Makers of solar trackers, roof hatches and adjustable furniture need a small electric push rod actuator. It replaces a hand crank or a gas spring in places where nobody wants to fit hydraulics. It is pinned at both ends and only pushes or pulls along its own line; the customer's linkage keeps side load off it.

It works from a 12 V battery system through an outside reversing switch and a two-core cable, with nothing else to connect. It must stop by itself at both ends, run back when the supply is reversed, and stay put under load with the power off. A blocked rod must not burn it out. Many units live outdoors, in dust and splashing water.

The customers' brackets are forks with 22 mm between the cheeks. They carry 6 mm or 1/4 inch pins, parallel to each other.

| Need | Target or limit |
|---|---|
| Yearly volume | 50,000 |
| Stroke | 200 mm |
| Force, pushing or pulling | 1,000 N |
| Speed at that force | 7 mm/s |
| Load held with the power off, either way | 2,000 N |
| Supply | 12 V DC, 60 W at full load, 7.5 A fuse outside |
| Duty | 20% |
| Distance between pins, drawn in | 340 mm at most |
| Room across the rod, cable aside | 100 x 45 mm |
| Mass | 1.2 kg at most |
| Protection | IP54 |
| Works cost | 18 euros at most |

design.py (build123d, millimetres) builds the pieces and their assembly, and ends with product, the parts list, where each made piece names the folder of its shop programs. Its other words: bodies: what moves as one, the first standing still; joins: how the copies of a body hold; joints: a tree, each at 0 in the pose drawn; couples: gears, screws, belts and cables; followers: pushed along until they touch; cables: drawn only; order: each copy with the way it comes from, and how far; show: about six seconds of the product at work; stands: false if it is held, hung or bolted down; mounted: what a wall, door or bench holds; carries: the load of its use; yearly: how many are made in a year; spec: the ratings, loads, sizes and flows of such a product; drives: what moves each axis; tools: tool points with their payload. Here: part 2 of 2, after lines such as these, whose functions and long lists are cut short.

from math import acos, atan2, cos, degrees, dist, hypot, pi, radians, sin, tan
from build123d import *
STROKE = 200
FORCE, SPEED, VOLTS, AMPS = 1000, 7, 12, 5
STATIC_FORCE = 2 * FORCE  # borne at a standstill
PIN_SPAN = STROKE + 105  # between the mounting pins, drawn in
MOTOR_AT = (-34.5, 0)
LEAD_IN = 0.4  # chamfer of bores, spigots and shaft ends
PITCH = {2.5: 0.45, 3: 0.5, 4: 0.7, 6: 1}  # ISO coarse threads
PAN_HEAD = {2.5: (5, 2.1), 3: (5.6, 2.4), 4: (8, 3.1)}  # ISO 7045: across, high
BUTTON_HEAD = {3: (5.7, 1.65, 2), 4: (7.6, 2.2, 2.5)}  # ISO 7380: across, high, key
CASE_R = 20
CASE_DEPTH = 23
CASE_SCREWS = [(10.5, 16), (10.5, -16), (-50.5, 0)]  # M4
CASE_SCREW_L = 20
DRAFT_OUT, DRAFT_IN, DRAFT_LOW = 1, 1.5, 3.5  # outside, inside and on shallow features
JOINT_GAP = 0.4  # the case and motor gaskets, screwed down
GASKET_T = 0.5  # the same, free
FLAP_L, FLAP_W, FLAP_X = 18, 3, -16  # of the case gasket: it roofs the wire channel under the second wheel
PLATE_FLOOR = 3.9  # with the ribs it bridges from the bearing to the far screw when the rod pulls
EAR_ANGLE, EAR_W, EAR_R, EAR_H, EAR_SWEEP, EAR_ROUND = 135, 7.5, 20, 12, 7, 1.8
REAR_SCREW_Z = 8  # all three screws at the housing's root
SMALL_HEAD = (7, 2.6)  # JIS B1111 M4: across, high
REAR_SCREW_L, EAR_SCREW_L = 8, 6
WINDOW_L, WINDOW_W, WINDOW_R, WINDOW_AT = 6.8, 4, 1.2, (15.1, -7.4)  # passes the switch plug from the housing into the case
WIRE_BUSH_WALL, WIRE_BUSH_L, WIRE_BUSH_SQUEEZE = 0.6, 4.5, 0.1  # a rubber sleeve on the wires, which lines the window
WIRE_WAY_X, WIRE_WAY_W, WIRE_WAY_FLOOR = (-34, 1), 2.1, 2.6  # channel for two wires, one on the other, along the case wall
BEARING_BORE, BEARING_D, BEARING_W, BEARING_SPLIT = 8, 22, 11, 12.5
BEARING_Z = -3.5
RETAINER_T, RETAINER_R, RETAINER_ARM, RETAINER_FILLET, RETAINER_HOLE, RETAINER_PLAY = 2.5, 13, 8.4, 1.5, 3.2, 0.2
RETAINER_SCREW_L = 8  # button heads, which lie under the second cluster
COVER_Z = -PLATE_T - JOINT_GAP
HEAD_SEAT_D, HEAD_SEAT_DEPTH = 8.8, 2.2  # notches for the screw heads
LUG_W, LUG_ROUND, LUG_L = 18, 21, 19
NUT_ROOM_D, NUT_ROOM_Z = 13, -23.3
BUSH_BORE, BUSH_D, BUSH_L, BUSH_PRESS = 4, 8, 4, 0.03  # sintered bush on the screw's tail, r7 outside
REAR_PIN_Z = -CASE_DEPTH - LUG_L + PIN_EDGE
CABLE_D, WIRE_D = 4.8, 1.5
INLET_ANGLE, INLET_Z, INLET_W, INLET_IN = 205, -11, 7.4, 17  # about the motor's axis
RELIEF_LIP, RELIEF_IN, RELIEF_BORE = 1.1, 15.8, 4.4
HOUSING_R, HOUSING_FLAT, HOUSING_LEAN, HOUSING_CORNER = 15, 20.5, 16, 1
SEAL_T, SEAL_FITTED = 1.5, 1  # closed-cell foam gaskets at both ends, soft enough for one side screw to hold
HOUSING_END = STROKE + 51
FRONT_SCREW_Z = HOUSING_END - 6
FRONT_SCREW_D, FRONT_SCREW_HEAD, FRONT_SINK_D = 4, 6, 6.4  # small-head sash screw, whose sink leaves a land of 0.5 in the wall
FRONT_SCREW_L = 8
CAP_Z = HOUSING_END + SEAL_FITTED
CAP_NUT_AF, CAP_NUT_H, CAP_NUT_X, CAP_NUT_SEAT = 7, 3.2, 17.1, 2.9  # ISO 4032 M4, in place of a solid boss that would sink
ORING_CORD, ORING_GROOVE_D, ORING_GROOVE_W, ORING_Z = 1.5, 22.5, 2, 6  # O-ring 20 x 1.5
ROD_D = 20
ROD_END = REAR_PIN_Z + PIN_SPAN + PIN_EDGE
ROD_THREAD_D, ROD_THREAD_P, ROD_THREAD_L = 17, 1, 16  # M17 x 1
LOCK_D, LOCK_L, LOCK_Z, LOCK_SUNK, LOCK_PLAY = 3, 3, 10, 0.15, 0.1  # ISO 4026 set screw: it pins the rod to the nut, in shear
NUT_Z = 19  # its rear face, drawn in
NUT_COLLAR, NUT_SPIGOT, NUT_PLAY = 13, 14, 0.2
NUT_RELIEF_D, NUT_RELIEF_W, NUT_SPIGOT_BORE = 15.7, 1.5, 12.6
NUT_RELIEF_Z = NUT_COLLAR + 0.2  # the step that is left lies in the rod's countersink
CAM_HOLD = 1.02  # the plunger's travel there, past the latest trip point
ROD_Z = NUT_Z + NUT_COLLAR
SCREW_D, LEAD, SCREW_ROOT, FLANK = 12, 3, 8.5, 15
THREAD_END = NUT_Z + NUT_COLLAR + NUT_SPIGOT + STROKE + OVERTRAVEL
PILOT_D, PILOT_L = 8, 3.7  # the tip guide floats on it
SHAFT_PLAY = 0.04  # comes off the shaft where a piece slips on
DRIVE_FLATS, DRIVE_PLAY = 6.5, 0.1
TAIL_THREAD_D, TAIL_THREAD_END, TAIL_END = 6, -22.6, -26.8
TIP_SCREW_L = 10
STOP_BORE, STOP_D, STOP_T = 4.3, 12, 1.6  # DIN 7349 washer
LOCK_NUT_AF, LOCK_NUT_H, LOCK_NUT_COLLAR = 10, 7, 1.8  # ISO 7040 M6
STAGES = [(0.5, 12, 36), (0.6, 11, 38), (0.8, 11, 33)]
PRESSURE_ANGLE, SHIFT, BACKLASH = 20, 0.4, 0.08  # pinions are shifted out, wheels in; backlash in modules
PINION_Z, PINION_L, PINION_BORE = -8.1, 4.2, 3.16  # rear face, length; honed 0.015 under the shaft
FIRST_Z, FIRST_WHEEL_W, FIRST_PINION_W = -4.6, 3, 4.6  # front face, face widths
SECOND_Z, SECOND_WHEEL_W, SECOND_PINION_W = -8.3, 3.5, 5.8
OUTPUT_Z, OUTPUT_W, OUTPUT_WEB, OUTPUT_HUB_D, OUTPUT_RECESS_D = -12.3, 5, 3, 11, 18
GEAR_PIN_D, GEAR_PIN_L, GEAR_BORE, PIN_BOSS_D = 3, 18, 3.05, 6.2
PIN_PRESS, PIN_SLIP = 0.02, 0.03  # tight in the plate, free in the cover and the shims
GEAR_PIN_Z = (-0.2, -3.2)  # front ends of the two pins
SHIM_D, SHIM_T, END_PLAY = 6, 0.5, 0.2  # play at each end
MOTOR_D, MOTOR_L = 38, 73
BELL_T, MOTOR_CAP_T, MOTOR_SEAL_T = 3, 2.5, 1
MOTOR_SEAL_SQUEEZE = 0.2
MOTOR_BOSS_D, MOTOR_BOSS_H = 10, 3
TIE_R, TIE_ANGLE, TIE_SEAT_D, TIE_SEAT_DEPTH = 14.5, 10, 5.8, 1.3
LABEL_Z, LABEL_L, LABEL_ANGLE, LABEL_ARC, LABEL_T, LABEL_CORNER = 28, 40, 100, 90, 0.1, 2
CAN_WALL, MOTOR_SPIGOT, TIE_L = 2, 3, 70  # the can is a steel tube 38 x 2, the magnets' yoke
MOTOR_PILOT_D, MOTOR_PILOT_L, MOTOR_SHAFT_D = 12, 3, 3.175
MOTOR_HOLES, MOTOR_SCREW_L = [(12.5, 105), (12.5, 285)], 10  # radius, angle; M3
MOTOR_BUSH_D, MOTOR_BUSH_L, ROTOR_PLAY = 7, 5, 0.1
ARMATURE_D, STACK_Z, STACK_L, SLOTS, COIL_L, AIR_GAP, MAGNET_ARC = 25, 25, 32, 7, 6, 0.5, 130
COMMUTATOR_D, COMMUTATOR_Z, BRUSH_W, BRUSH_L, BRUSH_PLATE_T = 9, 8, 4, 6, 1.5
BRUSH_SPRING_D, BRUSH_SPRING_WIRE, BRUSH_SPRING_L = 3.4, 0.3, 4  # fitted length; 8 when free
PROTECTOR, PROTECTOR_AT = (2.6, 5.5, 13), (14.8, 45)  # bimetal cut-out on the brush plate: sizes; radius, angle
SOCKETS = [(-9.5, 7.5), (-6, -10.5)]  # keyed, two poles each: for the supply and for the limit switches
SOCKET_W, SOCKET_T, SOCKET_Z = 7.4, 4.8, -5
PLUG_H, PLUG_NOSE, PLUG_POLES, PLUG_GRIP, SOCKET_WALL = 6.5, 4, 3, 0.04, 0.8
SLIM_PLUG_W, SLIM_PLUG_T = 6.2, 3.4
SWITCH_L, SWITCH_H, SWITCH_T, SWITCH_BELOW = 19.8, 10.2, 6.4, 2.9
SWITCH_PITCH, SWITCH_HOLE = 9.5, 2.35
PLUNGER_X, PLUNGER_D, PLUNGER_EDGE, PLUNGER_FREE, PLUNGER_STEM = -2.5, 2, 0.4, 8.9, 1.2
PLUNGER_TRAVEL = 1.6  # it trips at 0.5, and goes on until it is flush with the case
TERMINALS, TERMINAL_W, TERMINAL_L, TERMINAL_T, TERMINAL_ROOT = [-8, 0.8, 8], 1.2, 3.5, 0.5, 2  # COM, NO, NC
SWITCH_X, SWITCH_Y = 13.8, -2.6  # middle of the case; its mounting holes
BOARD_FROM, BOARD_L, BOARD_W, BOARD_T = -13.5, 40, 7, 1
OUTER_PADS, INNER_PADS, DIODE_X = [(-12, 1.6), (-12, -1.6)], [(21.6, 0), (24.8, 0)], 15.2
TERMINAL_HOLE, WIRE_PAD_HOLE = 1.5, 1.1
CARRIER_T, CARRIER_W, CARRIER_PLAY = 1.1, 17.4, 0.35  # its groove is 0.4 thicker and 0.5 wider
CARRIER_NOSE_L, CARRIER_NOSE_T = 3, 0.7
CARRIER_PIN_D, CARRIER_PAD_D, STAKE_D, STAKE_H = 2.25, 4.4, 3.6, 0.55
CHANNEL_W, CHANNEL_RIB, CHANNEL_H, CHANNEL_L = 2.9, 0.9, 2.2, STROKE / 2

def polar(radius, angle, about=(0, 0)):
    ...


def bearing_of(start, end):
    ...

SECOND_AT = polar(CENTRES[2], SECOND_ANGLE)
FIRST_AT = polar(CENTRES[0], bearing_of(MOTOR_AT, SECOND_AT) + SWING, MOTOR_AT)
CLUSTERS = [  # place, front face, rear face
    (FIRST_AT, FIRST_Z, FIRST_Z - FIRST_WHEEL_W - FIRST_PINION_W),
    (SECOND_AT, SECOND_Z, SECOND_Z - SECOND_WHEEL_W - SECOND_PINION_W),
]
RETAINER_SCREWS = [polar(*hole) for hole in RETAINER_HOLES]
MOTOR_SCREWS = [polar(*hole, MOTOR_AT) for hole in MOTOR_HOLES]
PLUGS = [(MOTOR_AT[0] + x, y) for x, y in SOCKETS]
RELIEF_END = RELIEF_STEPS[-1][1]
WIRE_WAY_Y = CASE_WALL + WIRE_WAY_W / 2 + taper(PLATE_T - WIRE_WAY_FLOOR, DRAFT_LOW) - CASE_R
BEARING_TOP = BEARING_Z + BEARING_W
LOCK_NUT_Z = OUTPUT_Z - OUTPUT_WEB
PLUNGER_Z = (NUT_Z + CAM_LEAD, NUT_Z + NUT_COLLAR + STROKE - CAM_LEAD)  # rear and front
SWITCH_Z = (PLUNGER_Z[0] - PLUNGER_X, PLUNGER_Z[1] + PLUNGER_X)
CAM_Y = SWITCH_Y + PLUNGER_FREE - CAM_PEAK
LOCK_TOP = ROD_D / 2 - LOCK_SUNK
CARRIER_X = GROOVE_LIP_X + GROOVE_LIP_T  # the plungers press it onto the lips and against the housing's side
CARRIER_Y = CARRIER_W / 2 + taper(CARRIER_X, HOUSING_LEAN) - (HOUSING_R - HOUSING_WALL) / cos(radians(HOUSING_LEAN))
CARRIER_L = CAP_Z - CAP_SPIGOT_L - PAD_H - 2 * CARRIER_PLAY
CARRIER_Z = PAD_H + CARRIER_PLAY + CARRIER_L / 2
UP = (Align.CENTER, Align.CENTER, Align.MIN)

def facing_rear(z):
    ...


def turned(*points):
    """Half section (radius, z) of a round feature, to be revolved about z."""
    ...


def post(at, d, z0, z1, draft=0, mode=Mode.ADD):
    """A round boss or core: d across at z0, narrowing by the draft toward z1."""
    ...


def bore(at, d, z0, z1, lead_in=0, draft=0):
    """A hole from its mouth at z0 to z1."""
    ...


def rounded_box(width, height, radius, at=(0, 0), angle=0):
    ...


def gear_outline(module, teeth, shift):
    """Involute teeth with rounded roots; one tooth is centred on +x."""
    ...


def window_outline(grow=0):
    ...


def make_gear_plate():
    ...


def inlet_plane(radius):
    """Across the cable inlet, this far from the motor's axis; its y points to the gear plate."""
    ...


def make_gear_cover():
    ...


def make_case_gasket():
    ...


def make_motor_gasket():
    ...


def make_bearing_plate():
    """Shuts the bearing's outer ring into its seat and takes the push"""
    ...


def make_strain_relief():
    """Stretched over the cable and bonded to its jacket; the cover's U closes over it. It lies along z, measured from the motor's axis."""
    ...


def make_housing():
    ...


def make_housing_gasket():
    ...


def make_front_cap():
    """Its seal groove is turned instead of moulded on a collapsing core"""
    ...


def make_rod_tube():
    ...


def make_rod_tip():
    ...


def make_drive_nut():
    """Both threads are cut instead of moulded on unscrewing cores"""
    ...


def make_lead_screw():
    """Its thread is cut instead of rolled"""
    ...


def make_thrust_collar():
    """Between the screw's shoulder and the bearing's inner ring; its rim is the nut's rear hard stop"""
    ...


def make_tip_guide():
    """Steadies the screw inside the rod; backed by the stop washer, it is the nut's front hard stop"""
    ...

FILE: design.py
# ---------------------------------------------------------------- gears


def make_pinion():
    module, teeth, _ = STAGES[0]
    with BuildPart() as pinion:
        extrude(gear_outline(module, teeth, SHIFT), PINION_L)
        bore((0, 0), PINION_BORE, PINION_L, 0, LEAD_IN / 2)
    return pinion.part


def cluster(stage, wheel_w, pinion_w, hole=GEAR_BORE):
    """The wheel of one stage with the pinion of the next behind it; metal moulded instead of pressed"""
    (module, _, teeth), (next_module, next_teeth, _) = STAGES[stage : stage + 2]
    with BuildPart() as gear:
        extrude(gear_outline(module, teeth, -SHIFT), wheel_w, dir=(0, 0, -1))
        extrude(Plane.XY.offset(-wheel_w) * gear_outline(next_module, next_teeth, SHIFT), pinion_w, dir=(0, 0, -1))
        bore((0, 0), hole, 0, -wheel_w - pinion_w, LEAD_IN)
    return gear.part


def make_first_cluster():
    return cluster(0, FIRST_WHEEL_W, FIRST_PINION_W)


def make_second_cluster():
    return cluster(1, SECOND_WHEEL_W, SECOND_PINION_W)


def make_output_gear():
    """Its hub reaches the bearing's inner ring; metal moulded instead of pressed"""
    module, _, teeth = STAGES[2]
    hub = BEARING_Z - OUTPUT_Z
    with BuildPart() as gear:
        extrude(gear_outline(module, teeth, -SHIFT), OUTPUT_W, dir=(0, 0, -1))
        post((0, 0), OUTPUT_HUB_D, 0, hub, DRAFT_OUT / 2)
        bore((0, 0), OUTPUT_RECESS_D, -OUTPUT_W, -OUTPUT_WEB, draft=DRAFT_LOW)
        with BuildSketch(Plane.XY.offset(-OUTPUT_WEB)):
            Circle(BEARING_BORE / 2)
            Rectangle(BEARING_BORE, DRIVE_FLATS, mode=Mode.INTERSECT)
        extrude(amount=OUTPUT_WEB + hub, mode=Mode.SUBTRACT)
        post((0, 0), BEARING_BORE + 2 * LEAD_IN, hub, hub - 3 * LEAD_IN, 45, Mode.SUBTRACT)
    return gear.part


def meshing(turn, wheel_at, pinion_at, stage):
    """The pinion's angle at which its teeth lie in the gaps of the wheel, which stands at turn."""
    _, pinion, wheel = STAGES[stage]
    line = bearing_of(wheel_at, pinion_at)
    return line + 180 + 180 / pinion + (line - turn) * wheel / pinion


# ---------------------------------------------------------------- limit switches


def make_switch_carrier(stub=0):
    """Slides in the housing's groove and sets the switches a stroke apart; it lies along x, pins up.

    As moulded, the pins stand a stub above the switches; they are heat-staked into heads.
    """
    pad = CARRIER_X - SWITCH_X - SWITCH_T / 2
    top = pad + SWITCH_T
    with BuildPart() as carrier:
        extrude(facing_rear(0) * rounded_box(CARRIER_L, CARRIER_W, 1.5), CARRIER_T, taper=HOUSING_LEAN)  # its edges follow the housing's sides
        with BuildSketch(Plane.XZ):  # a nose at each end leads it into the groove
            for end, side in ((CARRIER_L / 2, 1), (-CARRIER_L / 2, -1)):
                Polygon(*[(end - side * CARRIER_NOSE_L, -CARRIER_T), (end, -CARRIER_T), (end, -CARRIER_NOSE_T)][::side], align=None)
        extrude(amount=CARRIER_W, both=True, mode=Mode.SUBTRACT)
        for at in ((z - CARRIER_Z + side * SWITCH_PITCH / 2, SWITCH_Y - CARRIER_Y) for z in SWITCH_Z for side in (1, -1)):
            post(at, CARRIER_PAD_D, 0, pad, DRAFT_LOW)
            post(at, CARRIER_PIN_D, pad, top)
            post(at, CARRIER_PIN_D if stub else STAKE_D, top, top + (stub or STAKE_H), 10 if stub else 45)
        for side in (1, -1):  # channel that grips the two wires
            extrude(rounded_box(CHANNEL_L, CHANNEL_RIB, 0.3, (0, side * (CHANNEL_W + CHANNEL_RIB) / 2)), CHANNEL_H, taper=DRAFT_OUT)
    return carrier.part


def make_switch_board():
    """Carries one switch, its 15 A diode and a return track."""
    with BuildPart() as board:
        with BuildSketch():
            with Locations((BOARD_FROM + BOARD_L / 2, 0)):
                Rectangle(BOARD_L, BOARD_W)
            with Locations(*[(x, 0) for x in TERMINALS]):
                Circle(TERMINAL_HOLE / 2, mode=Mode.SUBTRACT)
            with Locations(*OUTER_PADS, *INNER_PADS):
                Circle(WIRE_PAD_HOLE / 2, mode=Mode.SUBTRACT)
        extrude(amount=BOARD_T)
    return board.part


def make_limit_switch():
    top = SWITCH_H - SWITCH_BELOW
    with BuildPart() as case:
        with Locations((0, top - SWITCH_H / 2)):
            Box(SWITCH_L, SWITCH_H, SWITCH_T, align=UP)
        chamfer(case.edges().filter_by(Axis.Z), 0.4)
        for side in (1, -1):
            bore((side * SWITCH_PITCH / 2, 0), SWITCH_HOLE, 0, SWITCH_T)
        with Locations(Location((PLUNGER_X, top, SWITCH_T / 2), (90, 0, 0))):
            Cylinder(PLUNGER_D / 2 + 0.05, PLUNGER_STEM + PLUNGER_TRAVEL, align=UP, mode=Mode.SUBTRACT)
        with BuildSketch(Plane.XY.offset(SWITCH_T - 1.2)):  # joint of case and cover
            with Locations((0, top - SWITCH_H / 2)):
                Rectangle(SWITCH_L, SWITCH_H)
                Rectangle(SWITCH_L - 0.4, SWITCH_H - 0.4, mode=Mode.SUBTRACT)
        extrude(amount=0.15, mode=Mode.SUBTRACT)
        add(make_switch_terminals(), mode=Mode.SUBTRACT)
    return case.part


def make_switch_plunger():
    foot = SWITCH_H - SWITCH_BELOW - PLUNGER_STEM
    with BuildPart() as plunger:
        with Locations(Location((PLUNGER_X, (PLUNGER_FREE + foot) / 2, SWITCH_T / 2), (90, 0, 0))):
            Cylinder(PLUNGER_D / 2, PLUNGER_FREE - foot)
        fillet(plunger.edges().group_by(Axis.Y)[-1], PLUNGER_EDGE)
    return plunger.part


def make_switch_terminals():
    with BuildPart() as tabs:
        with Locations(*[(x, (TERMINAL_ROOT - TERMINAL_L) / 2 - SWITCH_BELOW, SWITCH_T / 2) for x in TERMINALS]):
            Box(TERMINAL_T, TERMINAL_L + TERMINAL_ROOT, TERMINAL_W)
    return tabs.part


# ---------------------------------------------------------------- the bought motor; z = 0 is its mounting face

CAN_Z, CAN_END = BELL_T + MOTOR_SEAL_T, MOTOR_L - MOTOR_CAP_T - MOTOR_SEAL_T
CAN_BORE = MOTOR_D - 2 * CAN_WALL
BELL_END = CAN_Z + MOTOR_SPIGOT
TIES = [polar(TIE_R, TIE_ANGLE), polar(TIE_R, TIE_ANGLE + 180)]
BRUSH_Z, BRUSH_BOX = BELL_END + BRUSH_PLATE_T + 2, COMMUTATOR_D / 2 + BRUSH_L + BRUSH_SPRING_L
MOTOR_BUSH_Z = (1 - MOTOR_PILOT_L, MOTOR_L - MOTOR_BUSH_L)


def make_motor_can():
    with BuildPart() as can:
        post((0, 0), MOTOR_D, CAN_Z, CAN_END)
        bore((0, 0), CAN_BORE, CAN_Z, CAN_END)
    return can.part


def make_motor_seal():
    with BuildPart() as seal:
        post((0, 0), MOTOR_D, -MOTOR_SEAL_SQUEEZE / 2, MOTOR_SEAL_T + MOTOR_SEAL_SQUEEZE / 2)
        bore((0, 0), CAN_BORE, -MOTOR_SEAL_T, 2 * MOTOR_SEAL_T)
    return seal.part


def make_motor_end_bell():
    with BuildPart() as bell:
        post((0, 0), MOTOR_PILOT_D - SHAFT_PLAY, -MOTOR_PILOT_L, 0)
        chamfer(bell.edges().group_by(Axis.Z)[0], LEAD_IN)
        post((0, 0), MOTOR_D, 0, BELL_T)
        post((0, 0), CAN_BORE, BELL_T, BELL_END)
        bore((0, 0), MOTOR_BUSH_D, BELL_END, MOTOR_BUSH_Z[0])
        bore((0, 0), MOTOR_SHAFT_D + 1, -MOTOR_PILOT_L, 0)
        for hole in MOTOR_HOLES:
            bore(polar(*hole), 3, 0, BELL_END)
        for at in TIES:
            bore(at, 2.5, BELL_END, 1)
        for at in SOCKETS:
            extrude(rounded_box(SOCKET_W, SOCKET_T, 1, at), BELL_END, mode=Mode.SUBTRACT)
    return bell.part


def make_motor_end_cap():
    with BuildPart() as cap:
        post((0, 0), MOTOR_D, MOTOR_L - MOTOR_CAP_T, MOTOR_L)
        fillet(cap.edges().group_by(Axis.Z)[-1], 0.8)
        post((0, 0), MOTOR_BOSS_D + 0.6, MOTOR_L, MOTOR_L + MOTOR_BOSS_H, 6)
        fillet(cap.edges().group_by(Axis.Z)[-1], 0.5)
        post((0, 0), CAN_BORE, CAN_END - MOTOR_SPIGOT, MOTOR_L - MOTOR_CAP_T)
        bore((0, 0), MOTOR_BUSH_D, CAN_END - MOTOR_SPIGOT, MOTOR_L)
        for at in TIES:
            bore(at, TIE_SEAT_D, MOTOR_L, MOTOR_L - TIE_SEAT_DEPTH)
            bore(at, 2.7, MOTOR_L, CAN_END - MOTOR_SPIGOT)
    return cap.part


def make_motor_bush():
    with BuildPart() as bush:
        post((0, 0), MOTOR_BUSH_D, 0, MOTOR_BUSH_L)
        bore((0, 0), MOTOR_SHAFT_D + SHAFT_PLAY, 0, MOTOR_BUSH_L)
    return bush.part


def make_motor_magnet():
    inner = ARMATURE_D / 2 + AIR_GAP
    with BuildPart() as magnet:
        revolve(turned((inner, STACK_Z - 2), (CAN_BORE / 2, STACK_Z - 2), (CAN_BORE / 2, STACK_Z + STACK_L + 2), (inner, STACK_Z + STACK_L + 2)), Axis.Z, MAGNET_ARC)
    return magnet.part


def armature_slots():
    with BuildSketch(Plane.XY.offset(STACK_Z)) as slots:
        with PolarLocations(ARMATURE_D / 3, SLOTS):
            Ellipse(ARMATURE_D / 8, ARMATURE_D / 10)
    return slots.sketch


def make_motor_armature():
    with BuildPart() as armature:
        post((0, 0), MOTOR_SHAFT_D, PINION_Z - JOINT_GAP, MOTOR_L - 0.5)
        chamfer(armature.edges().group_by(Axis.Z)[0], LEAD_IN / 2)
        post((0, 0), MOTOR_BUSH_D - 1, MOTOR_BUSH_Z[0] + MOTOR_BUSH_L + ROTOR_PLAY, MOTOR_BUSH_Z[1] - ROTOR_PLAY)
        post((0, 0), ARMATURE_D, STACK_Z, STACK_Z + STACK_L)
        extrude(armature_slots(), STACK_L, mode=Mode.SUBTRACT)
    return armature.part


def make_motor_winding():
    """Coils and commutator."""
    with BuildPart() as winding:
        for z in (STACK_Z - COIL_L, STACK_Z + STACK_L):
            post((0, 0), ARMATURE_D - 1.5, z, z + COIL_L)
        fillet([winding.edges().sort_by(Axis.Z)[k] for k in (0, -1)], COIL_L - 2)
        extrude(armature_slots(), STACK_L)
        post((0, 0), COMMUTATOR_D, COMMUTATOR_Z, STACK_Z - COIL_L)
        bore((0, 0), MOTOR_BUSH_D - 1, 0, MOTOR_L)
    return winding.part


def socket_outline(at, shrink):
    """One bevelled corner keys the plug; it is another corner on each socket."""
    with BuildSketch() as outline:
        with Locations(at):
            Rectangle(SOCKET_W - 2 * shrink, SOCKET_T - 2 * shrink)
        chamfer(outline.vertices().sort_by_distance((0, 0, 0))[0], 1)
    return outline.sketch


def make_motor_brush_plate():
    """Holds the brushes, and reaches into the gear case as the motor's two sockets."""
    top, mouth = BELL_END + BRUSH_PLATE_T, SOCKET_Z - JOINT_GAP
    with BuildPart() as plate:
        post((0, 0), CAN_BORE, BELL_END, top)
        with Locations(Location((0, 0, top), (0, 0, TIE_ANGLE + 90))):
            Box(2 * BRUSH_BOX + 2, BRUSH_W + 2, BRUSH_W + 3, align=UP)
        with Locations(Location((0, 0, BRUSH_Z), (0, 0, TIE_ANGLE + 90))):
            Box(2 * BRUSH_BOX, BRUSH_W, BRUSH_W, align=UP, mode=Mode.SUBTRACT)
        bore((0, 0), COMMUTATOR_D + 3, BELL_END, STACK_Z)
        for at in TIES:
            bore(at, 3, BELL_END, top)
        for at in SOCKETS:
            extrude(Plane.XY.offset(mouth) * rounded_box(SOCKET_W, SOCKET_T, 1, at), BELL_END - mouth)
            extrude(Plane.XY.offset(mouth) * socket_outline(at, SOCKET_WALL), PLUG_NOSE, mode=Mode.SUBTRACT)
    return plate.part


def make_motor_protector():
    with BuildPart() as protector:
        with Locations(Location((*polar(*PROTECTOR_AT), BELL_END + BRUSH_PLATE_T), (0, 0, PROTECTOR_AT[1]))):
            Box(*PROTECTOR, align=UP)
        fillet(protector.edges().filter_by(Axis.Z), 0.8)
    return protector.part


def make_motor_brush():
    with BuildPart() as brush:
        with Locations((COMMUTATOR_D / 4 + BRUSH_L / 2, 0, BRUSH_Z)):
            Box(COMMUTATOR_D / 2 + BRUSH_L, BRUSH_W, BRUSH_W, align=UP)
        bore((0, 0), COMMUTATOR_D + SHAFT_PLAY, BRUSH_Z, BRUSH_Z + BRUSH_W)
    return brush.part


def plug(at, width, thickness):
    with BuildPart() as shape:
        extrude(Plane.XY.offset(SOCKET_Z - PLUG_H) * rounded_box(width, thickness, 0.6, at), PLUG_H)
        extrude(Plane.XY.offset(SOCKET_Z) * socket_outline(at, SOCKET_WALL - PLUG_GRIP), PLUG_NOSE - 0.2)
    return shape.part


def make_motor_plug():
    """On the supply cable. Side entry: its two cores leave toward -y."""
    return plug(SOCKETS[0], SOCKET_W, SOCKET_T)


def make_switch_plug():
    """On the limit switches' wires. Top entry, and slim enough for the gear plate's window."""
    return plug(SOCKETS[1], SLIM_PLUG_W, SLIM_PLUG_T)


def make_label():
    r = MOTOR_D / 2
    with BuildPart() as label:
        revolve(turned((r, 0), (r + LABEL_T, 0), (r + LABEL_T, LABEL_L), (r, LABEL_L)), Axis.Z, LABEL_ARC)
        with BuildSketch(Plane((0, 0, LABEL_L / 2), x_dir=(0, 0, 1), z_dir=(*polar(1, LABEL_ARC / 2), 0))):
            RectangleRounded(LABEL_L, dist(polar(r, 0), polar(r, LABEL_ARC)) - LABEL_T, LABEL_CORNER)
        extrude(amount=MOTOR_D, mode=Mode.INTERSECT)
    return label.part


# ---------------------------------------------------------------- standard parts


def cross_recess(d, top):
    for turn in (0, 90):
        with BuildSketch(Plane.XZ.rotated((0, 0, turn))) as blade:
            Polygon((-0.55 * d, top), (-0.15 * d, top - 0.55 * d), (0.15 * d, top - 0.55 * d), (0.55 * d, top), align=None)
        extrude(blade.sketch, 0.11 * d, both=True, mode=Mode.SUBTRACT)


def pan_screw(d, length, head=None):
    """ISO 7045, unless the head is given."""
    (across, high), point = head or PAN_HEAD[d], 0.12 * d
    with BuildPart() as screw:
        with BuildSketch(Plane.XZ):
            with BuildLine():
                Polyline((0.28 * across, high), (0, high), (0, -length), (d / 2 - point, -length), (d / 2, point - length), (d / 2, 0), (across / 2, 0), (across / 2, 0.42 * high))
                TangentArc((across / 2, 0.42 * high), (0.28 * across, high), tangent=(0, 1))
            make_face()
        revolve(axis=Axis.Z)
        cross_recess(d, high)
    return screw.part


def hex_socket(key, top):
    with BuildSketch(Plane.XY.offset(top)) as socket:
        RegularPolygon(key / 2, 6, major_radius=False)
    extrude(socket.sketch, -0.6 * key, mode=Mode.SUBTRACT)


def button_screw(d, length):
    """ISO 7380"""
    (across, high, key), point = BUTTON_HEAD[d], 0.12 * d
    with BuildPart() as screw:
        with BuildSketch(Plane.XZ):
            with BuildLine():
                Polyline((0.22 * across, high), (0, high), (0, -length), (d / 2 - point, -length), (d / 2, point - length), (d / 2, 0), (across / 2, 0), (across / 2, 0.15 * high))
                RadiusArc((across / 2, 0.15 * high), (0.22 * across, high), -0.65 * across)
            make_face()
        revolve(axis=Axis.Z)
        hex_socket(key, high)
    return screw.part


def make_rod_set_screw():
    """ISO 4026"""
    with BuildPart() as screw:
        post((0, 0), LOCK_D, 0, -LOCK_L)
        chamfer(screw.edges().group_by(Axis.Z)[0], 0.12 * LOCK_D)
        hex_socket(LOCK_D / 2, 0)
    return screw.part


def make_cap_screw():
    """Countersunk, with a small head."""
    r, head = FRONT_SCREW_D / 2, FRONT_SCREW_HEAD / 2
    with BuildPart() as screw:
        revolve(turned((0, -FRONT_SCREW_L), (r - 0.5, -FRONT_SCREW_L), (r, 0.5 - FRONT_SCREW_L), (r, r - head), (head, 0), (0, 0)), Axis.Z)
        cross_recess(FRONT_SCREW_D, 0)
    return screw.part


def ring(inside, outside, length, edge=0):
    with BuildPart() as shape:
        post((0, 0), outside, 0, length)
        bore((0, 0), inside, 0, length)
        if edge:
            chamfer(shape.edges().filter_by(GeomType.CIRCLE).group_by(SortBy.RADIUS)[-1], edge)
    return shape.part


def hex_nut(d, across, high, collar=0):
    """ISO 4032; with a collar, ISO 7040."""
    with BuildPart() as nut:
        with BuildSketch():
            RegularPolygon(across / 2, 6, major_radius=False)
        extrude(amount=high - collar)
        if collar:
            post((0, 0), across - 0.6, high - collar, high, 20)
        bore((0, 0), d, 0, high)
    return nut.part


def make_gear_pin():
    """ISO 8734"""
    with BuildPart() as pin:
        post((0, 0), GEAR_PIN_D, 0, -GEAR_PIN_L)
        chamfer(pin.edges().filter_by(GeomType.CIRCLE), 0.25)
    return pin.part


def make_wire_bush():
    with BuildPart() as bush:
        extrude(window_outline(WIRE_BUSH_SQUEEZE), -WIRE_BUSH_L)
        extrude(window_outline(WIRE_BUSH_SQUEEZE - WIRE_BUSH_WALL), -WIRE_BUSH_L, mode=Mode.SUBTRACT)
    return bush.part


def make_rod_seal():
    with BuildPart() as seal:
        Torus((ROD_D + ORING_CORD) / 2, ORING_CORD / 2)
    return seal.part


# ---------------------------------------------------------------- assembly

LYING = Location((0, 0, CASE_R), (90, 0, 0))


def place(at=(0, 0), z=0, turn=0):
    return LYING * Location((*at, z), (0, 0, turn))


def from_rear(at, z):
    return LYING * Location((*at, z), (180, 0, 0))


def radial(radius, angle, z):
    return LYING * Plane((*polar(radius, angle), z), x_dir=(0, 0, 1), z_dir=(*polar(1, angle), 0)).location


def switch_place(end, press=0):
    """0 is the rear switch; 1 is the front one, turned end for end."""
    way = (1, -1)[end]
    return LYING * Plane((SWITCH_X + way * SWITCH_T / 2, SWITCH_Y - press, SWITCH_Z[end]), x_dir=(0, 0, way), z_dir=(-way, 0, 0)).location


def board_place(end):
    return switch_place(end) * Location((0, -SWITCH_BELOW - BOARD_T, SWITCH_T / 2), (-90, 0, 0))


SECOND_TURN = meshing(0, (0, 0), SECOND_AT, 2)
FIRST_TURN = meshing(SECOND_TURN, SECOND_AT, FIRST_AT, 1)
PINION_TURN = meshing(FIRST_TURN, FIRST_AT, MOTOR_AT, 0)

if __name__ == "__main__":
    motor = place(MOTOR_AT, JOINT_GAP)
    housing_gasket, motor_seal, motor_bush = make_housing_gasket(), make_motor_seal(), make_motor_bush()
    magnet, brush, gear_pin, shim = make_motor_magnet(), make_motor_brush(), make_gear_pin(), ring(GEAR_PIN_D + PIN_SLIP, SHIM_D, SHIM_T)
    brush_spring = ring(BRUSH_SPRING_D - 2 * BRUSH_SPRING_WIRE, BRUSH_SPRING_D, BRUSH_SPRING_L)
    switch, plunger, terminals, board = make_limit_switch(), make_switch_plunger(), make_switch_terminals(), make_switch_board()
    case_screw, motor_screw, tie_screw = pan_screw(4, CASE_SCREW_L), pan_screw(3, MOTOR_SCREW_L), pan_screw(2.5, TIE_L)
    retainer_screw, ear_screw = button_screw(3, RETAINER_SCREW_L), pan_screw(3, EAR_SCREW_L)
    assembly = Compound(children=[
        place() * make_gear_plate(),  # Gear plate-1
        place() * make_gear_cover(),  # Gear cover-1
        place(z=COVER_Z + (JOINT_GAP - GASKET_T) / 2) * make_case_gasket(),  # Case gasket-1
        *[from_rear(at, HEAD_SEAT_DEPTH - CASE_DEPTH) * case_screw for at in CASE_SCREWS],  # Cover screw
        LYING * inlet_plane(0).location * make_strain_relief(),  # Strain relief-1
        place() * make_wire_bush(),  # Wire bush-1
        place(z=NUT_ROOM_Z - BUSH_L) * ring(BUSH_BORE, BUSH_D + BUSH_PRESS, BUSH_L, 0.3),  # Tail bush-1
        place(z=BEARING_Z) * ring(BEARING_SPLIT + 0.1, BEARING_D, BEARING_W, 0.3),  # Bearing outer ring-1
        place(z=BEARING_Z) * ring(BEARING_BORE, BEARING_SPLIT, BEARING_W),  # Bearing inner ring-1
        place(z=BEARING_Z - RETAINER_T) * make_bearing_plate(),  # Bearing plate-1
        *[from_rear(at, BEARING_Z - RETAINER_T) * retainer_screw for at in RETAINER_SCREWS],  # Bearing plate screw
        *[place(at, z) * gear_pin for (at, _, _), z in zip(CLUSTERS, GEAR_PIN_Z)],  # Gear pin
        *[place(at, z) * shim for at, front, rear in CLUSTERS for z in (front + END_PLAY, rear - SHIM_T - END_PLAY)],  # Shim
        place(MOTOR_AT, PINION_Z, PINION_TURN) * make_pinion(),  # Pinion-1
        place(FIRST_AT, FIRST_Z, FIRST_TURN) * make_first_cluster(),  # First cluster-1
        place(SECOND_AT, SECOND_Z, SECOND_TURN) * make_second_cluster(),  # Second cluster-1
        place(z=OUTPUT_Z) * make_output_gear(),  # Output gear-1
        from_rear((0, 0), LOCK_NUT_Z) * hex_nut(TAIL_THREAD_D, LOCK_NUT_AF, LOCK_NUT_H, LOCK_NUT_COLLAR),  # Lock nut-1
        place() * make_lead_screw(),  # Lead screw-1
        place(z=BEARING_TOP) * make_thrust_collar(),  # Thrust collar-1
        place(z=THREAD_END) * make_tip_guide(),  # Tip guide-1
        place(z=THREAD_END + PILOT_L) * ring(STOP_BORE, STOP_D, STOP_T),  # Stop washer-1
        place(z=THREAD_END + PILOT_L + STOP_T) * button_screw(4, TIP_SCREW_L),  # Tip screw-1
        place(z=NUT_Z) * make_drive_nut(),  # Drive nut-1
        place(z=ROD_Z) * make_rod_tube(),  # Rod tube-1
        place(z=ROD_END) * make_rod_tip(),  # Rod tip-1
        radial(LOCK_TOP, 180, ROD_Z + LOCK_Z) * make_rod_set_screw(),  # Rod set screw-1
        place(z=SEAL_FITTED) * make_housing(),  # Housing-1
        *[place(z=z + (SEAL_FITTED - SEAL_T) / 2) * housing_gasket for z in (0, HOUSING_END)],  # Housing gasket
        radial(HOUSING_FLAT, 0, REAR_SCREW_Z) * pan_screw(4, REAR_SCREW_L, SMALL_HEAD),  # Housing screw-1
        *[radial(HOUSING_R + EAR_SCREW_L, side * EAR_ANGLE, REAR_SCREW_Z) * ear_screw for side in (1, -1)],  # Ear screw
        place(z=CAP_Z) * make_front_cap(),  # Front cap-1
        place(z=CAP_Z + ORING_Z) * make_rod_seal(),  # Rod seal-1
        radial(HOUSING_FLAT - (FRONT_SINK_D - FRONT_SCREW_HEAD) / 2, 0, FRONT_SCREW_Z) * make_cap_screw(),  # Cap screw-1
        radial(CAP_NUT_X - CAP_NUT_H, 0, FRONT_SCREW_Z) * hex_nut(FRONT_SCREW_D, CAP_NUT_AF, CAP_NUT_H),  # Cap nut-1
        LYING * Plane((CARRIER_X, CARRIER_Y, CARRIER_Z), x_dir=(0, 0, 1), z_dir=(-1, 0, 0)).location * make_switch_carrier(),  # Switch carrier-1
        *[switch_place(end) * switch for end in (0, 1)],  # Limit switch
        *[switch_place(end, press) * plunger for end, press in enumerate((CAM_HOLD, 0))],  # Switch plunger
        *[switch_place(end) * terminals for end in (0, 1)],  # Switch terminals
        *[board_place(end) * board for end in (0, 1)],  # Switch board
        place(MOTOR_AT, (JOINT_GAP - GASKET_T) / 2) * make_motor_gasket(),  # Motor gasket-1
        *[from_rear(at, -PLATE_FLOOR) * motor_screw for at in MOTOR_SCREWS],  # Motor screw
        motor * make_motor_can(),  # Motor can-1
        motor * make_motor_end_bell(),  # Motor end bell-1
        motor * make_motor_end_cap(),  # Motor end cap-1
        *[motor * Pos(0, 0, z) * motor_seal for z in (BELL_T, CAN_END)],  # Motor seal
        *[motor * Pos(*at, MOTOR_L - TIE_SEAT_DEPTH) * tie_screw for at in TIES],  # Motor tie screw
        *[motor * Pos(0, 0, z) * motor_bush for z in MOTOR_BUSH_Z],  # Motor bush
        *[motor * Rot(0, 0, TIE_ANGLE + side * 90 - MAGNET_ARC / 2) * magnet for side in (1, -1)],  # Motor magnet
        motor * make_motor_brush_plate(),  # Motor brush plate-1
        motor * make_motor_protector(),  # Motor protector-1
        *[motor * Rot(0, 0, TIE_ANGLE + side * 90) * brush for side in (1, -1)],  # Motor brush
        *[motor * Rot(0, 0, TIE_ANGLE + side * 90) * Location((BRUSH_BOX, 0, BRUSH_Z + BRUSH_W / 2), (0, -90, 0)) * brush_spring for side in (1, -1)],  # Motor brush spring
        motor * make_motor_armature(),  # Motor armature-1
        motor * make_motor_winding(),  # Motor winding-1

        place(MOTOR_AT) * make_motor_plug(),  # Motor plug-1
        place(MOTOR_AT) * make_switch_plug(),  # Switch plug-1
        place(MOTOR_AT, LABEL_Z, LABEL_ANGLE) * make_label(),  # Label-1
    ])


# ---------------------------------------------------------------- wiring
# One rail: 12 V DC from an outside reversing switch or receiver with a 7.5 A fuse, by the two-core cable; 5 A at full load and 25% duty,
# 7.5 A at the peak force, 11 A at the start. The switches are rated for 10 A and the diodes for 15 A, both for far more in a surge, and the plugs for 13 A.
# Red core > motor plug > link in the brush plate > switch plug > red wire > rear switch (NC) with its diode > red link > front switch with its
# diode, which faces the other way > wire bridge > return tracks and blue wires > switch plug > protector > brushes > motor plug > black core.
# Red positive drives the rod out. Each switch cuts the motor at its end. If the rod is blocked or overloaded, the motor's bimetal protector
# opens within seconds, and closes again when it has cooled. There is no brake, encoder or other sensor.


def spot(x, y, z):
    return [x, -z, y + CASE_R]


def way(x, y, z):
    return [x, -z, y]


def wire(colour, *points, d=WIRE_D):
    return {"d": d, "finish": colour, "through": [["frame", spot(*p[:3]), *([way(*p[3])] if len(p) > 3 else [])] for p in points]}


def inlet(radius, across=0, up=0):
    return (*(inlet_plane(radius) * Pos(across, up)).position, (*polar(-1, INLET_ANGLE), 0))


def pad(end, at, top):
    return tuple((LYING.inverse() * board_place(end) * Pos(*at, top)).position)


def turned_back(pole, x):
    """A half bend from the switch plug's pole to the case wall."""
    end = (x, WIRE_WAY_Y, pole[2])
    middle, span = (Vector(pole) + Vector(end)) / 2, Vector(end) - Vector(pole)
    return [(*pole, BEHIND), (middle.X, middle.Y, middle.Z - span.length / 2, tuple(span.normalized())), (*end, AHEAD)]


def through_bush(along, radius, heading):
    """A quarter bend from over the bearing plate into the window, and on through it."""
    at, z = polar(along, HOUSING_LEAN, WINDOW_AT), -WIRE_BUSH_L / 2
    return [(*polar(-radius, heading, at), z - radius, (*polar(1, heading), 0)), (*at, z, AHEAD), (*at, SEAL_FITTED, AHEAD)]


def on_floor(x, z, layer=0):
    return (x, CABLE_D * (layer + 0.5) - CASE_R, z)


AHEAD, BEHIND, UPWARD, DOWNWARD, ALONG = (0, 0, 1), (0, 0, -1), (0, 1, 0), (0, -1, 0), (1, 0, 0)
SUPPLY_POLES = [(PLUGS[0][0] + side * PLUG_POLES / 2, PLUGS[0][1] - SOCKET_T / 2, SOCKET_Z - PLUG_H + 2, UPWARD) for side in (-1, 1)]
SWITCH_POLES = [(PLUGS[1][0] + side * PLUG_POLES / 2, PLUGS[1][1], SOCKET_Z - PLUG_H) for side in (-1, 1)]
CABLE_COIL = [(-80, -10.2), (-93, -10), (-107, -15), (-119, -26), (-129, -40), (-136, -58), (-139.5, -77), (-141, -105), (-155, -140), (-190, -142), (-206, -110), (-196, -78), (-175, -61), (-156, -59, 0.2), (-145, -65, 0.7), (-138, -75, 1), (-131, -92, 0.6), (-124, -115), (-120, -140)]
CABLE_END, TAIL_L = CABLE_COIL[-1], 30  # the far side of the coil and the stripped end
CHANNEL_X, BOARD_Y = CARRIER_X - WIRE_D / 2 - 0.1, SWITCH_Y - SWITCH_BELOW
in_wire_way = [[(x, WIRE_WAY_Y, -WIRE_WAY_FLOOR - (layer + 0.55) * WIRE_D, ALONG) for x in (FLAP_X - FLAP_L / 2 - 3 + layer, FLAP_X + FLAP_L / 2)] for layer in (0, 1)]
cables = [
    wire("black rubber", *[on_floor(*p) for p in reversed(CABLE_COIL)], inlet(RELIEF_END), inlet(RELIEF_IN), d=CABLE_D),
    *[wire(colour, on_floor(CABLE_END[0] + side * 0.8, CABLE_END[1] + 1), on_floor(CABLE_END[0] + side * 5, CABLE_END[1] - TAIL_L)) for colour, side in (("red plastic", 1), ("black plastic", -1))],
    wire("black plastic", inlet(RELIEF_IN + 1, -0.9), (-45.3, -2.2, -10.3), SUPPLY_POLES[0]),
    wire("red plastic", inlet(RELIEF_IN + 1, 0.9), (-43.2, -2.6, -10.3), SUPPLY_POLES[1]),
    wire("red plastic", *turned_back(SWITCH_POLES[0], -34.3), *in_wire_way[0], (-1, -16.3, -4.4), (4.2, -13.3, -7.2), *through_bush(0.3, 6.4, 23), (*pad(0, OUTER_PADS[0], -WIRE_D / 2), AHEAD)),
    wire("blue plastic", *turned_back(SWITCH_POLES[1], -32.5), *in_wire_way[1], (-1.6, -15.6, -5.9), (3.2, -11.9, -7.1), *through_bush(-1.3, 4.8, 18), (*pad(0, OUTER_PADS[1], -WIRE_D / 2), AHEAD)),
    *[
        wire(colour, (*pad(0, at, BOARD_T), UPWARD), (SWITCH_X, y, SWITCH_Z[0] + at[0] + y - BOARD_Y, AHEAD), *[(CHANNEL_X, y, CARRIER_Z + side * CHANNEL_L / 2, AHEAD) for side in (-1, 1)], (SWITCH_X, y, SWITCH_Z[1] - at[0] - y + BOARD_Y, AHEAD), (*pad(1, at, BOARD_T), DOWNWARD))
        for colour, at, y in zip(("red plastic", "blue plastic"), INNER_PADS, (CARRIER_Y + WIRE_D / 2, CARRIER_Y - WIRE_D / 2))
    ],
    wire("tinned copper", *[pad(1, at, BOARD_T + 0.3) for at in OUTER_PADS], d=0.8),
]

MOTOR = "brushed permanent-magnet DC motor 38 x 73, 12 V 30 W, 4350 rpm, 0.07 N m, 5 A, 25% duty, with thermal protector"
SWITCH = f"subminiature microswitch 20 x 10 x 6.4, 10 A 250 V and 10 A 14 V DC, PCB pins, operating point 8.4 +-0.3, total travel {PLUNGER_TRAVEL}"
BEARING = "double-row angular contact ball bearing 30/8-2RS, 8 x 22 x 11, C 5.2 kN, C0 2.6 kN"
ROD_AXIS = way(*AHEAD)


def made(folder, material, finish, **more):
    return {"folder": folder, "material": material, "finish": finish, **more}


def bought(name, material, finish, grams, **more):
    return {"bought": name, "material": material, "finish": finish, "grams": grams, **more}


def thread(male, d, pitch, z0, z1, at=(0, 0)):
    return {"male": male, "d": d, "pitch": pitch, "from": [*at, z0], "to": [*at, z1]}


def copies(name, count):
    return [f"{name}-{k + 1}" for k in range(count)]


def put(names, direction, travel, **more):
    return {"put": names, "from": way(*direction), "travel": travel, **more}


MOTOR_FIXED = ["Motor can-1", "Motor end bell-1", "Motor end cap-1", "Motor brush plate-1", "Motor protector-1", *[c for n in ("seal", "tie screw", "bush", "magnet", "brush", "brush spring") for c in copies(f"Motor {n}", 2)]]
MOTOR_ROTOR = ["Motor armature-1", "Motor winding-1"]

product = {
    "name": "Electric linear push rod actuator, 200 mm, 1000 N",
    "yearly": 50000,
    "pieces": {
        "Gear plate": made("gear_plate", "zinc", "#bdbcc6 paint"),
        "Gear cover": made("gear_cover", "zinc", "#bdbcc6 paint"),
        # Case and motor gaskets are oil-proof gasket card, a pressed fibre that bears the screws' and the rod's load
        "Case gasket": made("case_gasket", "card", "#8c6468 paper"),
        "Motor gasket": made("motor_gasket", "card", "#7a3430 paper"),
        "Housing gasket": made("housing_gasket", "foam", "black foam"),
        "Strain relief": made("strain_relief", "TPE", "black rubber"),  # bonded onto the cable instead of moulded over it
        "Bearing plate": made("bearing_plate", "structural steel S355", "zinc steel"),
        "Housing": made("housing", "aluminium 6063-T6", "natural anodised aluminium"),
        "Front cap": made("front_cap", "acetal (POM)", "black plastic"),
        "Rod tube": made("rod_tube", "aluminium 6063-T6", "natural anodised aluminium", threads=[thread(False, ROD_THREAD_D, ROD_THREAD_P, 0, ROD_THREAD_L)]),
        "Rod tip": made("rod_tip", "aluminium 6061-T6", "natural anodised aluminium"),
        "Drive nut": made("drive_nut", "acetal (POM)", "white plastic", threads=[thread(True, ROD_THREAD_D, ROD_THREAD_P, NUT_RELIEF_Z + NUT_RELIEF_W, NUT_COLLAR + NUT_SPIGOT)]),
        "Lead screw": made("lead_screw", "steel C45", "steel"),
        "Thrust collar": made("thrust_collar", "free-cutting steel 11SMnPb30", "steel"),
        "Tip guide": made("tip_guide", "acetal (POM)", "white plastic"),
        "Pinion": made("pinion", "case-hardening steel 16MnCr5", "steel"),
        "First cluster": made("first_cluster", "alloy steel 42CrMo4", "steel"),
        "Second cluster": made("second_cluster", "alloy steel 42CrMo4", "steel"),
        "Output gear": made("output_gear", "alloy steel 42CrMo4", "steel"),
        "Switch carrier": made("switch_carrier", "PBT-GF30", "black plastic", set=True),
        "Switch board": made("switch_board", "FR4", "green"),
        "Cover screw": {"bought": f"ISO7045 M4x{CASE_SCREW_L}"},
        "Housing screw": bought(f"cross-recessed pan head screw M4 x {REAR_SCREW_L}, JIS B1111, with sealant under the head", "steel", "zinc steel", 1.3, threads=[thread(True, 4, PITCH[4], 0, -REAR_SCREW_L)]),
        "Tip screw": {"bought": f"ISO7380 M4x{TIP_SCREW_L}"},
        "Rod set screw": {"bought": f"ISO4026 M{LOCK_D}x{LOCK_L}"},
        "Ear screw": {"bought": f"ISO7045 M3x{EAR_SCREW_L}"},
        "Bearing plate screw": {"bought": f"ISO7380 M3x{RETAINER_SCREW_L}"},
        "Motor screw": {"bought": f"ISO7045 M3x{MOTOR_SCREW_L}"},
        "Cap screw": bought(f"cross-recessed countersunk sash screw M4 x {FRONT_SCREW_L}, small head {FRONT_SCREW_HEAD}, with sealant under the head", "steel", "zinc steel", 0.7, threads=[thread(True, FRONT_SCREW_D, PITCH[FRONT_SCREW_D], (FRONT_SCREW_D - FRONT_SCREW_HEAD) / 2, -FRONT_SCREW_L)]),
        "Stop washer": bought("heavy washer 4.3 x 12 x 1.6, DIN 7349, 200 HV", "steel", "zinc steel", 1.2),
        "Cap nut": {"bought": "ISO4032 M4"},
        "Lock nut": {"bought": "ISO7040 M6"},
        "Bearing outer ring": bought(BEARING, "bearing steel 100Cr6", "ground steel", 14),
        "Bearing inner ring": bought(BEARING, "bearing steel 100Cr6", "ground steel", 6),
        "Rod seal": {"bought": "ORING 20x1.5", "material": "rubber NBR"},
        "Tail bush": bought("sintered bronze bush 4 x 8 x 4", "sintered bronze SINT-A50, oil-soaked", "bronze, brass-coloured", 1),
        "Wire bush": bought("rubber cable sleeve, bore 5, wall 0.6, pressed oval", "rubber NBR", "black rubber", 0.06),
        "Gear pin": bought("hardened dowel pin 3 m6 x 18, steel, ISO 8734", "hardened steel, 60 HRC", "ground steel", 1),
        "Shim": bought("shim ring 3 x 6 x 0.5, steel, DIN 988", "steel strip, cold rolled", "steel", 0.08),
        "Limit switch": bought(SWITCH, "pbt", "black plastic", 1.3),
        "Switch plunger": bought(SWITCH, "pbt", "white plastic", 0.02),
        "Switch terminals": bought(SWITCH, "brass", "silver-plated", 0.07),
        "Motor can": bought(MOTOR, "steel", "#c9c8d2 paint", 116),
        "Motor end bell": bought(MOTOR, "aluminium", "aluminium", 18, threads=[thread(False, 3, PITCH[3], 0, BELL_END, polar(*hole)) for hole in MOTOR_HOLES] + [thread(False, 2.5, PITCH[2.5], BELL_END, 1, at) for at in TIES]),
        "Motor end cap": bought(MOTOR, "aluminium", "#b4b4c0 paint", 18),
        "Motor seal": bought(MOTOR, "rubber NBR", "#8a3a34 rubber", 0.2),
        "Motor tie screw": bought(MOTOR, "steel", "zinc steel", 2.6, threads=[thread(True, 2.5, PITCH[2.5], 8 - TIE_L, -TIE_L)]),
        "Motor bush": bought(MOTOR, "sintered bronze", "bronze", 1),
        "Motor magnet": bought(MOTOR, "ferrite", "dark grey", 23),
        "Motor brush spring": bought(MOTOR, "stainless steel 304", "steel", 0.05),
        "Motor brush plate": bought(MOTOR, "pbt", "black plastic", 3),
        "Motor protector": bought(MOTOR, "steel", "steel", 0.8),
        "Motor brush": bought(MOTOR, "carbon graphite", "black", 0.4),
        "Motor armature": bought(MOTOR, "steel", "steel", 82),
        "Motor winding": bought(MOTOR, "copper", "copper", 38),
        "Motor plug": bought("keyed two-pole crimp plug, 3 mm pitch, side entry, 13 A", "nylon", "white plastic", 0.6),
        "Switch plug": bought("keyed two-pole crimp plug, 3 mm pitch, top entry, 13 A", "nylon", "white plastic", 0.4),
        "Label": bought("self-adhesive polyester label 40 x 30, blank", "polyester", "#cfced8 plastic", 0.2),
    },
    "bodies": {
        "frame": ["Gear plate-1"],
        "rod": ["Drive nut-1", "Rod tube-1", "Rod tip-1", "Rod set screw-1"],
        "screw": ["Lead screw-1", "Thrust collar-1", "Bearing inner ring-1", "Output gear-1", "Lock nut-1", "Tip guide-1", "Stop washer-1", "Tip screw-1"],
        "second cluster": ["Second cluster-1"],
        "first cluster": ["First cluster-1"],
        "rotor": [*MOTOR_ROTOR, "Pinion-1"],
        "rear plunger": ["Switch plunger-1"],
        "front plunger": ["Switch plunger-2"],
    },
    # Every steel screw goes in with thread-locking compound
    "joins": [
        ["Tail bush-1", "Gear cover-1", "press"],
        ["Wire bush-1", "Gear plate-1", "press"],
        *[[pin, "Gear plate-1", "press"] for pin in copies("Gear pin", 2)],
        ["Pinion-1", "Motor armature-1", "press"],
        ["Rod tip-1", "Rod tube-1", "glue"],  # retaining compound, which cures with a 6.45 gauge pin through both holes
        *[[switch, "Switch carrier-1", "stake"] for switch in copies("Limit switch", 2)],
        *[[f"Switch terminals-{k}", f"Switch board-{k}", "solder"] for k in (1, 2)],
        *[[name, "Motor brush plate-1", "press"] for name in ("Motor plug-1", "Switch plug-1")],  # they go in by hand and hold by a friction ramp
        ["Label-1", "Motor can-1", "glue"],
    ],
    "joints": [
        {"name": "stroke", "type": "slide", "on": "frame", "moves": "rod", "at": spot(0, 0, CAP_Z), "axis": ROD_AXIS, "range": [0, STROKE]},
        {"name": "screw", "type": "hinge", "on": "frame", "moves": "screw", "at": spot(0, 0, 0), "axis": ROD_AXIS},
        {"name": "second cluster", "type": "hinge", "on": "frame", "moves": "second cluster", "at": spot(*SECOND_AT, SECOND_Z), "axis": ROD_AXIS},
        {"name": "first cluster", "type": "hinge", "on": "frame", "moves": "first cluster", "at": spot(*FIRST_AT, FIRST_Z), "axis": ROD_AXIS},
        {"name": "rotor", "type": "hinge", "on": "frame", "moves": "rotor", "at": spot(*MOTOR_AT, 0), "axis": ROD_AXIS},
        *[
            {"name": name, "type": "slide", "on": "frame", "moves": name, "at": spot(SWITCH_X, CAM_Y, z), "axis": way(*DOWNWARD), "range": [-press, PLUNGER_TRAVEL - press]}
            for name, z, press in zip(("rear plunger", "front plunger"), PLUNGER_Z, (CAM_HOLD, 0))
        ],
    ],
    "couples": [
        {"follows": "screw", "drive": "stroke", "ratio": -360 / LEAD, "between": ["Lead screw-1", "Drive nut-1"]},
        {"follows": "second cluster", "drive": "screw", "ratio": -STAGES[2][2] / STAGES[2][1], "between": ["Second cluster-1", "Output gear-1"]},
        {"follows": "first cluster", "drive": "second cluster", "ratio": -STAGES[1][2] / STAGES[1][1], "between": ["First cluster-1", "Second cluster-1"]},
        {"follows": "rotor", "drive": "first cluster", "ratio": -STAGES[0][2] / STAGES[0][1], "between": ["Pinion-1", "First cluster-1"]},
    ],
    "followers": [
        {"joint": "rear plunger", "between": ["Switch plunger-1", "Drive nut-1"], "toward": -1},
        {"joint": "front plunger", "between": ["Switch plunger-2", "Drive nut-1"], "toward": -1},
    ],
    # 0.07 N m x 31.1 x 0.75 gives 1.6 N m at the screw; 1000 N takes 1.3 N m at a friction of 0.15, and 4350 rpm gives 7 mm/s.
    # Without current the load rests on the thread: its lead angle is 5.2 degrees, its friction angle 8.8.
    "drives": [{"joint": "stroke", "by": ["Motor can-1", "Motor armature-1"], "rated": FORCE, "peak": 1500, "speed": SPEED, "brake": False}],
    "tools": [{"on": "Rod tip-1", "at": spot(0, 0, REAR_PIN_Z + PIN_SPAN), "payload_kg": 100}],
    "cables": cables,  # soldered to the boards and crimped into their plugs before these go in
    "order": [
        {"put": ["Gear plate-1"]},
        put(["Bearing outer ring-1", "Bearing inner ring-1"], BEHIND, 20),
        put(["Bearing plate-1"], BEHIND, 20),
        put(copies("Bearing plate screw", 3), BEHIND, 20),
        put(copies("Gear pin", 2), BEHIND, 20),
        put(["Motor gasket-1"], AHEAD, 20),
        {"group": "motor", "steps": [{"put": MOTOR_FIXED + MOTOR_ROTOR}, put(["Pinion-1"], BEHIND, 10), put(["Label-1"], (*polar(1, LABEL_ANGLE + LABEL_ARC / 2), 0), 20)]},
        put(["@motor"], AHEAD, 30),
        put(copies("Motor screw", 2), BEHIND, 25),
        {"group": "rod", "steps": [{"put": ["Rod tube-1"]}, put(["Rod tip-1"], AHEAD, 25)]},
        {"group": "spindle", "steps": [
            {"put": ["Lead screw-1"]},
            put(["Drive nut-1"], AHEAD, 237, lead=LEAD, at=spot(0, 0, 0)),
            put(["Thrust collar-1"], BEHIND, 50),
            put(["Tip guide-1"], AHEAD, 10),
            put(["Stop washer-1"], AHEAD, 10),
            put(["Tip screw-1"], AHEAD, 15),
            put(["@rod"], AHEAD, 230),  # its last 14 mm are screwed on, tight to the shoulder, where its holes line up with the nut
            put(["Rod set screw-1"], (-1, 0, 0), 10),
        ]},
        put(["@spindle"], AHEAD, 50),
        put(["Housing gasket-1"], AHEAD, 290),
        {"group": "switches", "steps": [
            {"put": ["Switch carrier-1"]},
            *[
                step
                for k in (1, 2)
                for step in (
                    {"group": f"switch {k}", "steps": [{"put": [f"Limit switch-{k}", f"Switch plunger-{k}", f"Switch terminals-{k}"]}, put([f"Switch board-{k}"], DOWNWARD, 10)]},
                    put([f"@switch {k}"], (-1, 0, 0), 15),
                )
            ],
        ]},
        {"group": "housing", "steps": [{"put": ["Housing-1"]}, put(["@switches"], BEHIND, 245)]},
        put(["@housing"], AHEAD, 290),  # on the last 50 mm the switch plug is led through the gear plate's window
        put(["Housing screw-1"], (1, 0, 0), 15),
        put(["Ear screw-1"], (*polar(1, EAR_ANGLE), 0), 15),
        put(["Ear screw-2"], (*polar(1, -EAR_ANGLE), 0), 15),
        put(["Wire bush-1"], BEHIND, 15),  # it has come through on the wires, and is pushed back into the window
        put(["Switch plug-1"], BEHIND, 15),  # its wires are laid in the channel, which the gasket then shuts
        put(["Case gasket-1"], BEHIND, 30),
        put(["Shim-1", "Shim-3"], BEHIND, 25),
        put(["First cluster-1"], BEHIND, 25),
        put(["Second cluster-1"], BEHIND, 25),
        put(["Output gear-1"], BEHIND, 30),
        put(["Lock nut-1"], BEHIND, 20),
        put(["Shim-2", "Shim-4"], BEHIND, 20),
        {"group": "cap", "steps": [{"put": ["Front cap-1"]}, put(["Cap nut-1"], BEHIND, 15), put(["Rod seal-1"], AHEAD, 10), put(["Housing gasket-2"], BEHIND, 20)]},
        put(["@cap"], AHEAD, 50),
        put(["Cap screw-1"], (1, 0, 0), 15),
        put(["Strain relief-1", "Motor plug-1"], BEHIND, 25),  # both are on the supply cable
        {"group": "cover", "steps": [{"put": ["Gear cover-1"]}, put(["Tail bush-1"], AHEAD, 30)]},
        put(["@cover"], BEHIND, 30),  # onto a fresh bead of silicone sealant round the case gasket
        put(copies("Cover screw", 3), BEHIND, 25),
    ],
    "show": [{"move": {"stroke": STROKE}, "seconds": 3, "steady": True}, {"move": {"stroke": 0}, "seconds": 3, "steady": True}],
    "carries": [{"on": ["Rod tip-1"], "newtons": FORCE, "way": way(*BEHIND)}],
    "stands": False,
    "mounted": ["Gear cover-1"],
    "spec": {
        "size": [None, ROD_END + CASE_DEPTH + LUG_L, 2 * CASE_R],
        "grams": 1050,
        "volts": VOLTS,
        "watts": VOLTS * AMPS,
        "ip": 54,
        "loads": [{"on": "Rod tip-1", "newtons": STATIC_FORCE, "way": way(*direction), "at": spot(0, 0, REAR_PIN_Z + PIN_SPAN)} for direction in (AHEAD, BEHIND)],
    },
}
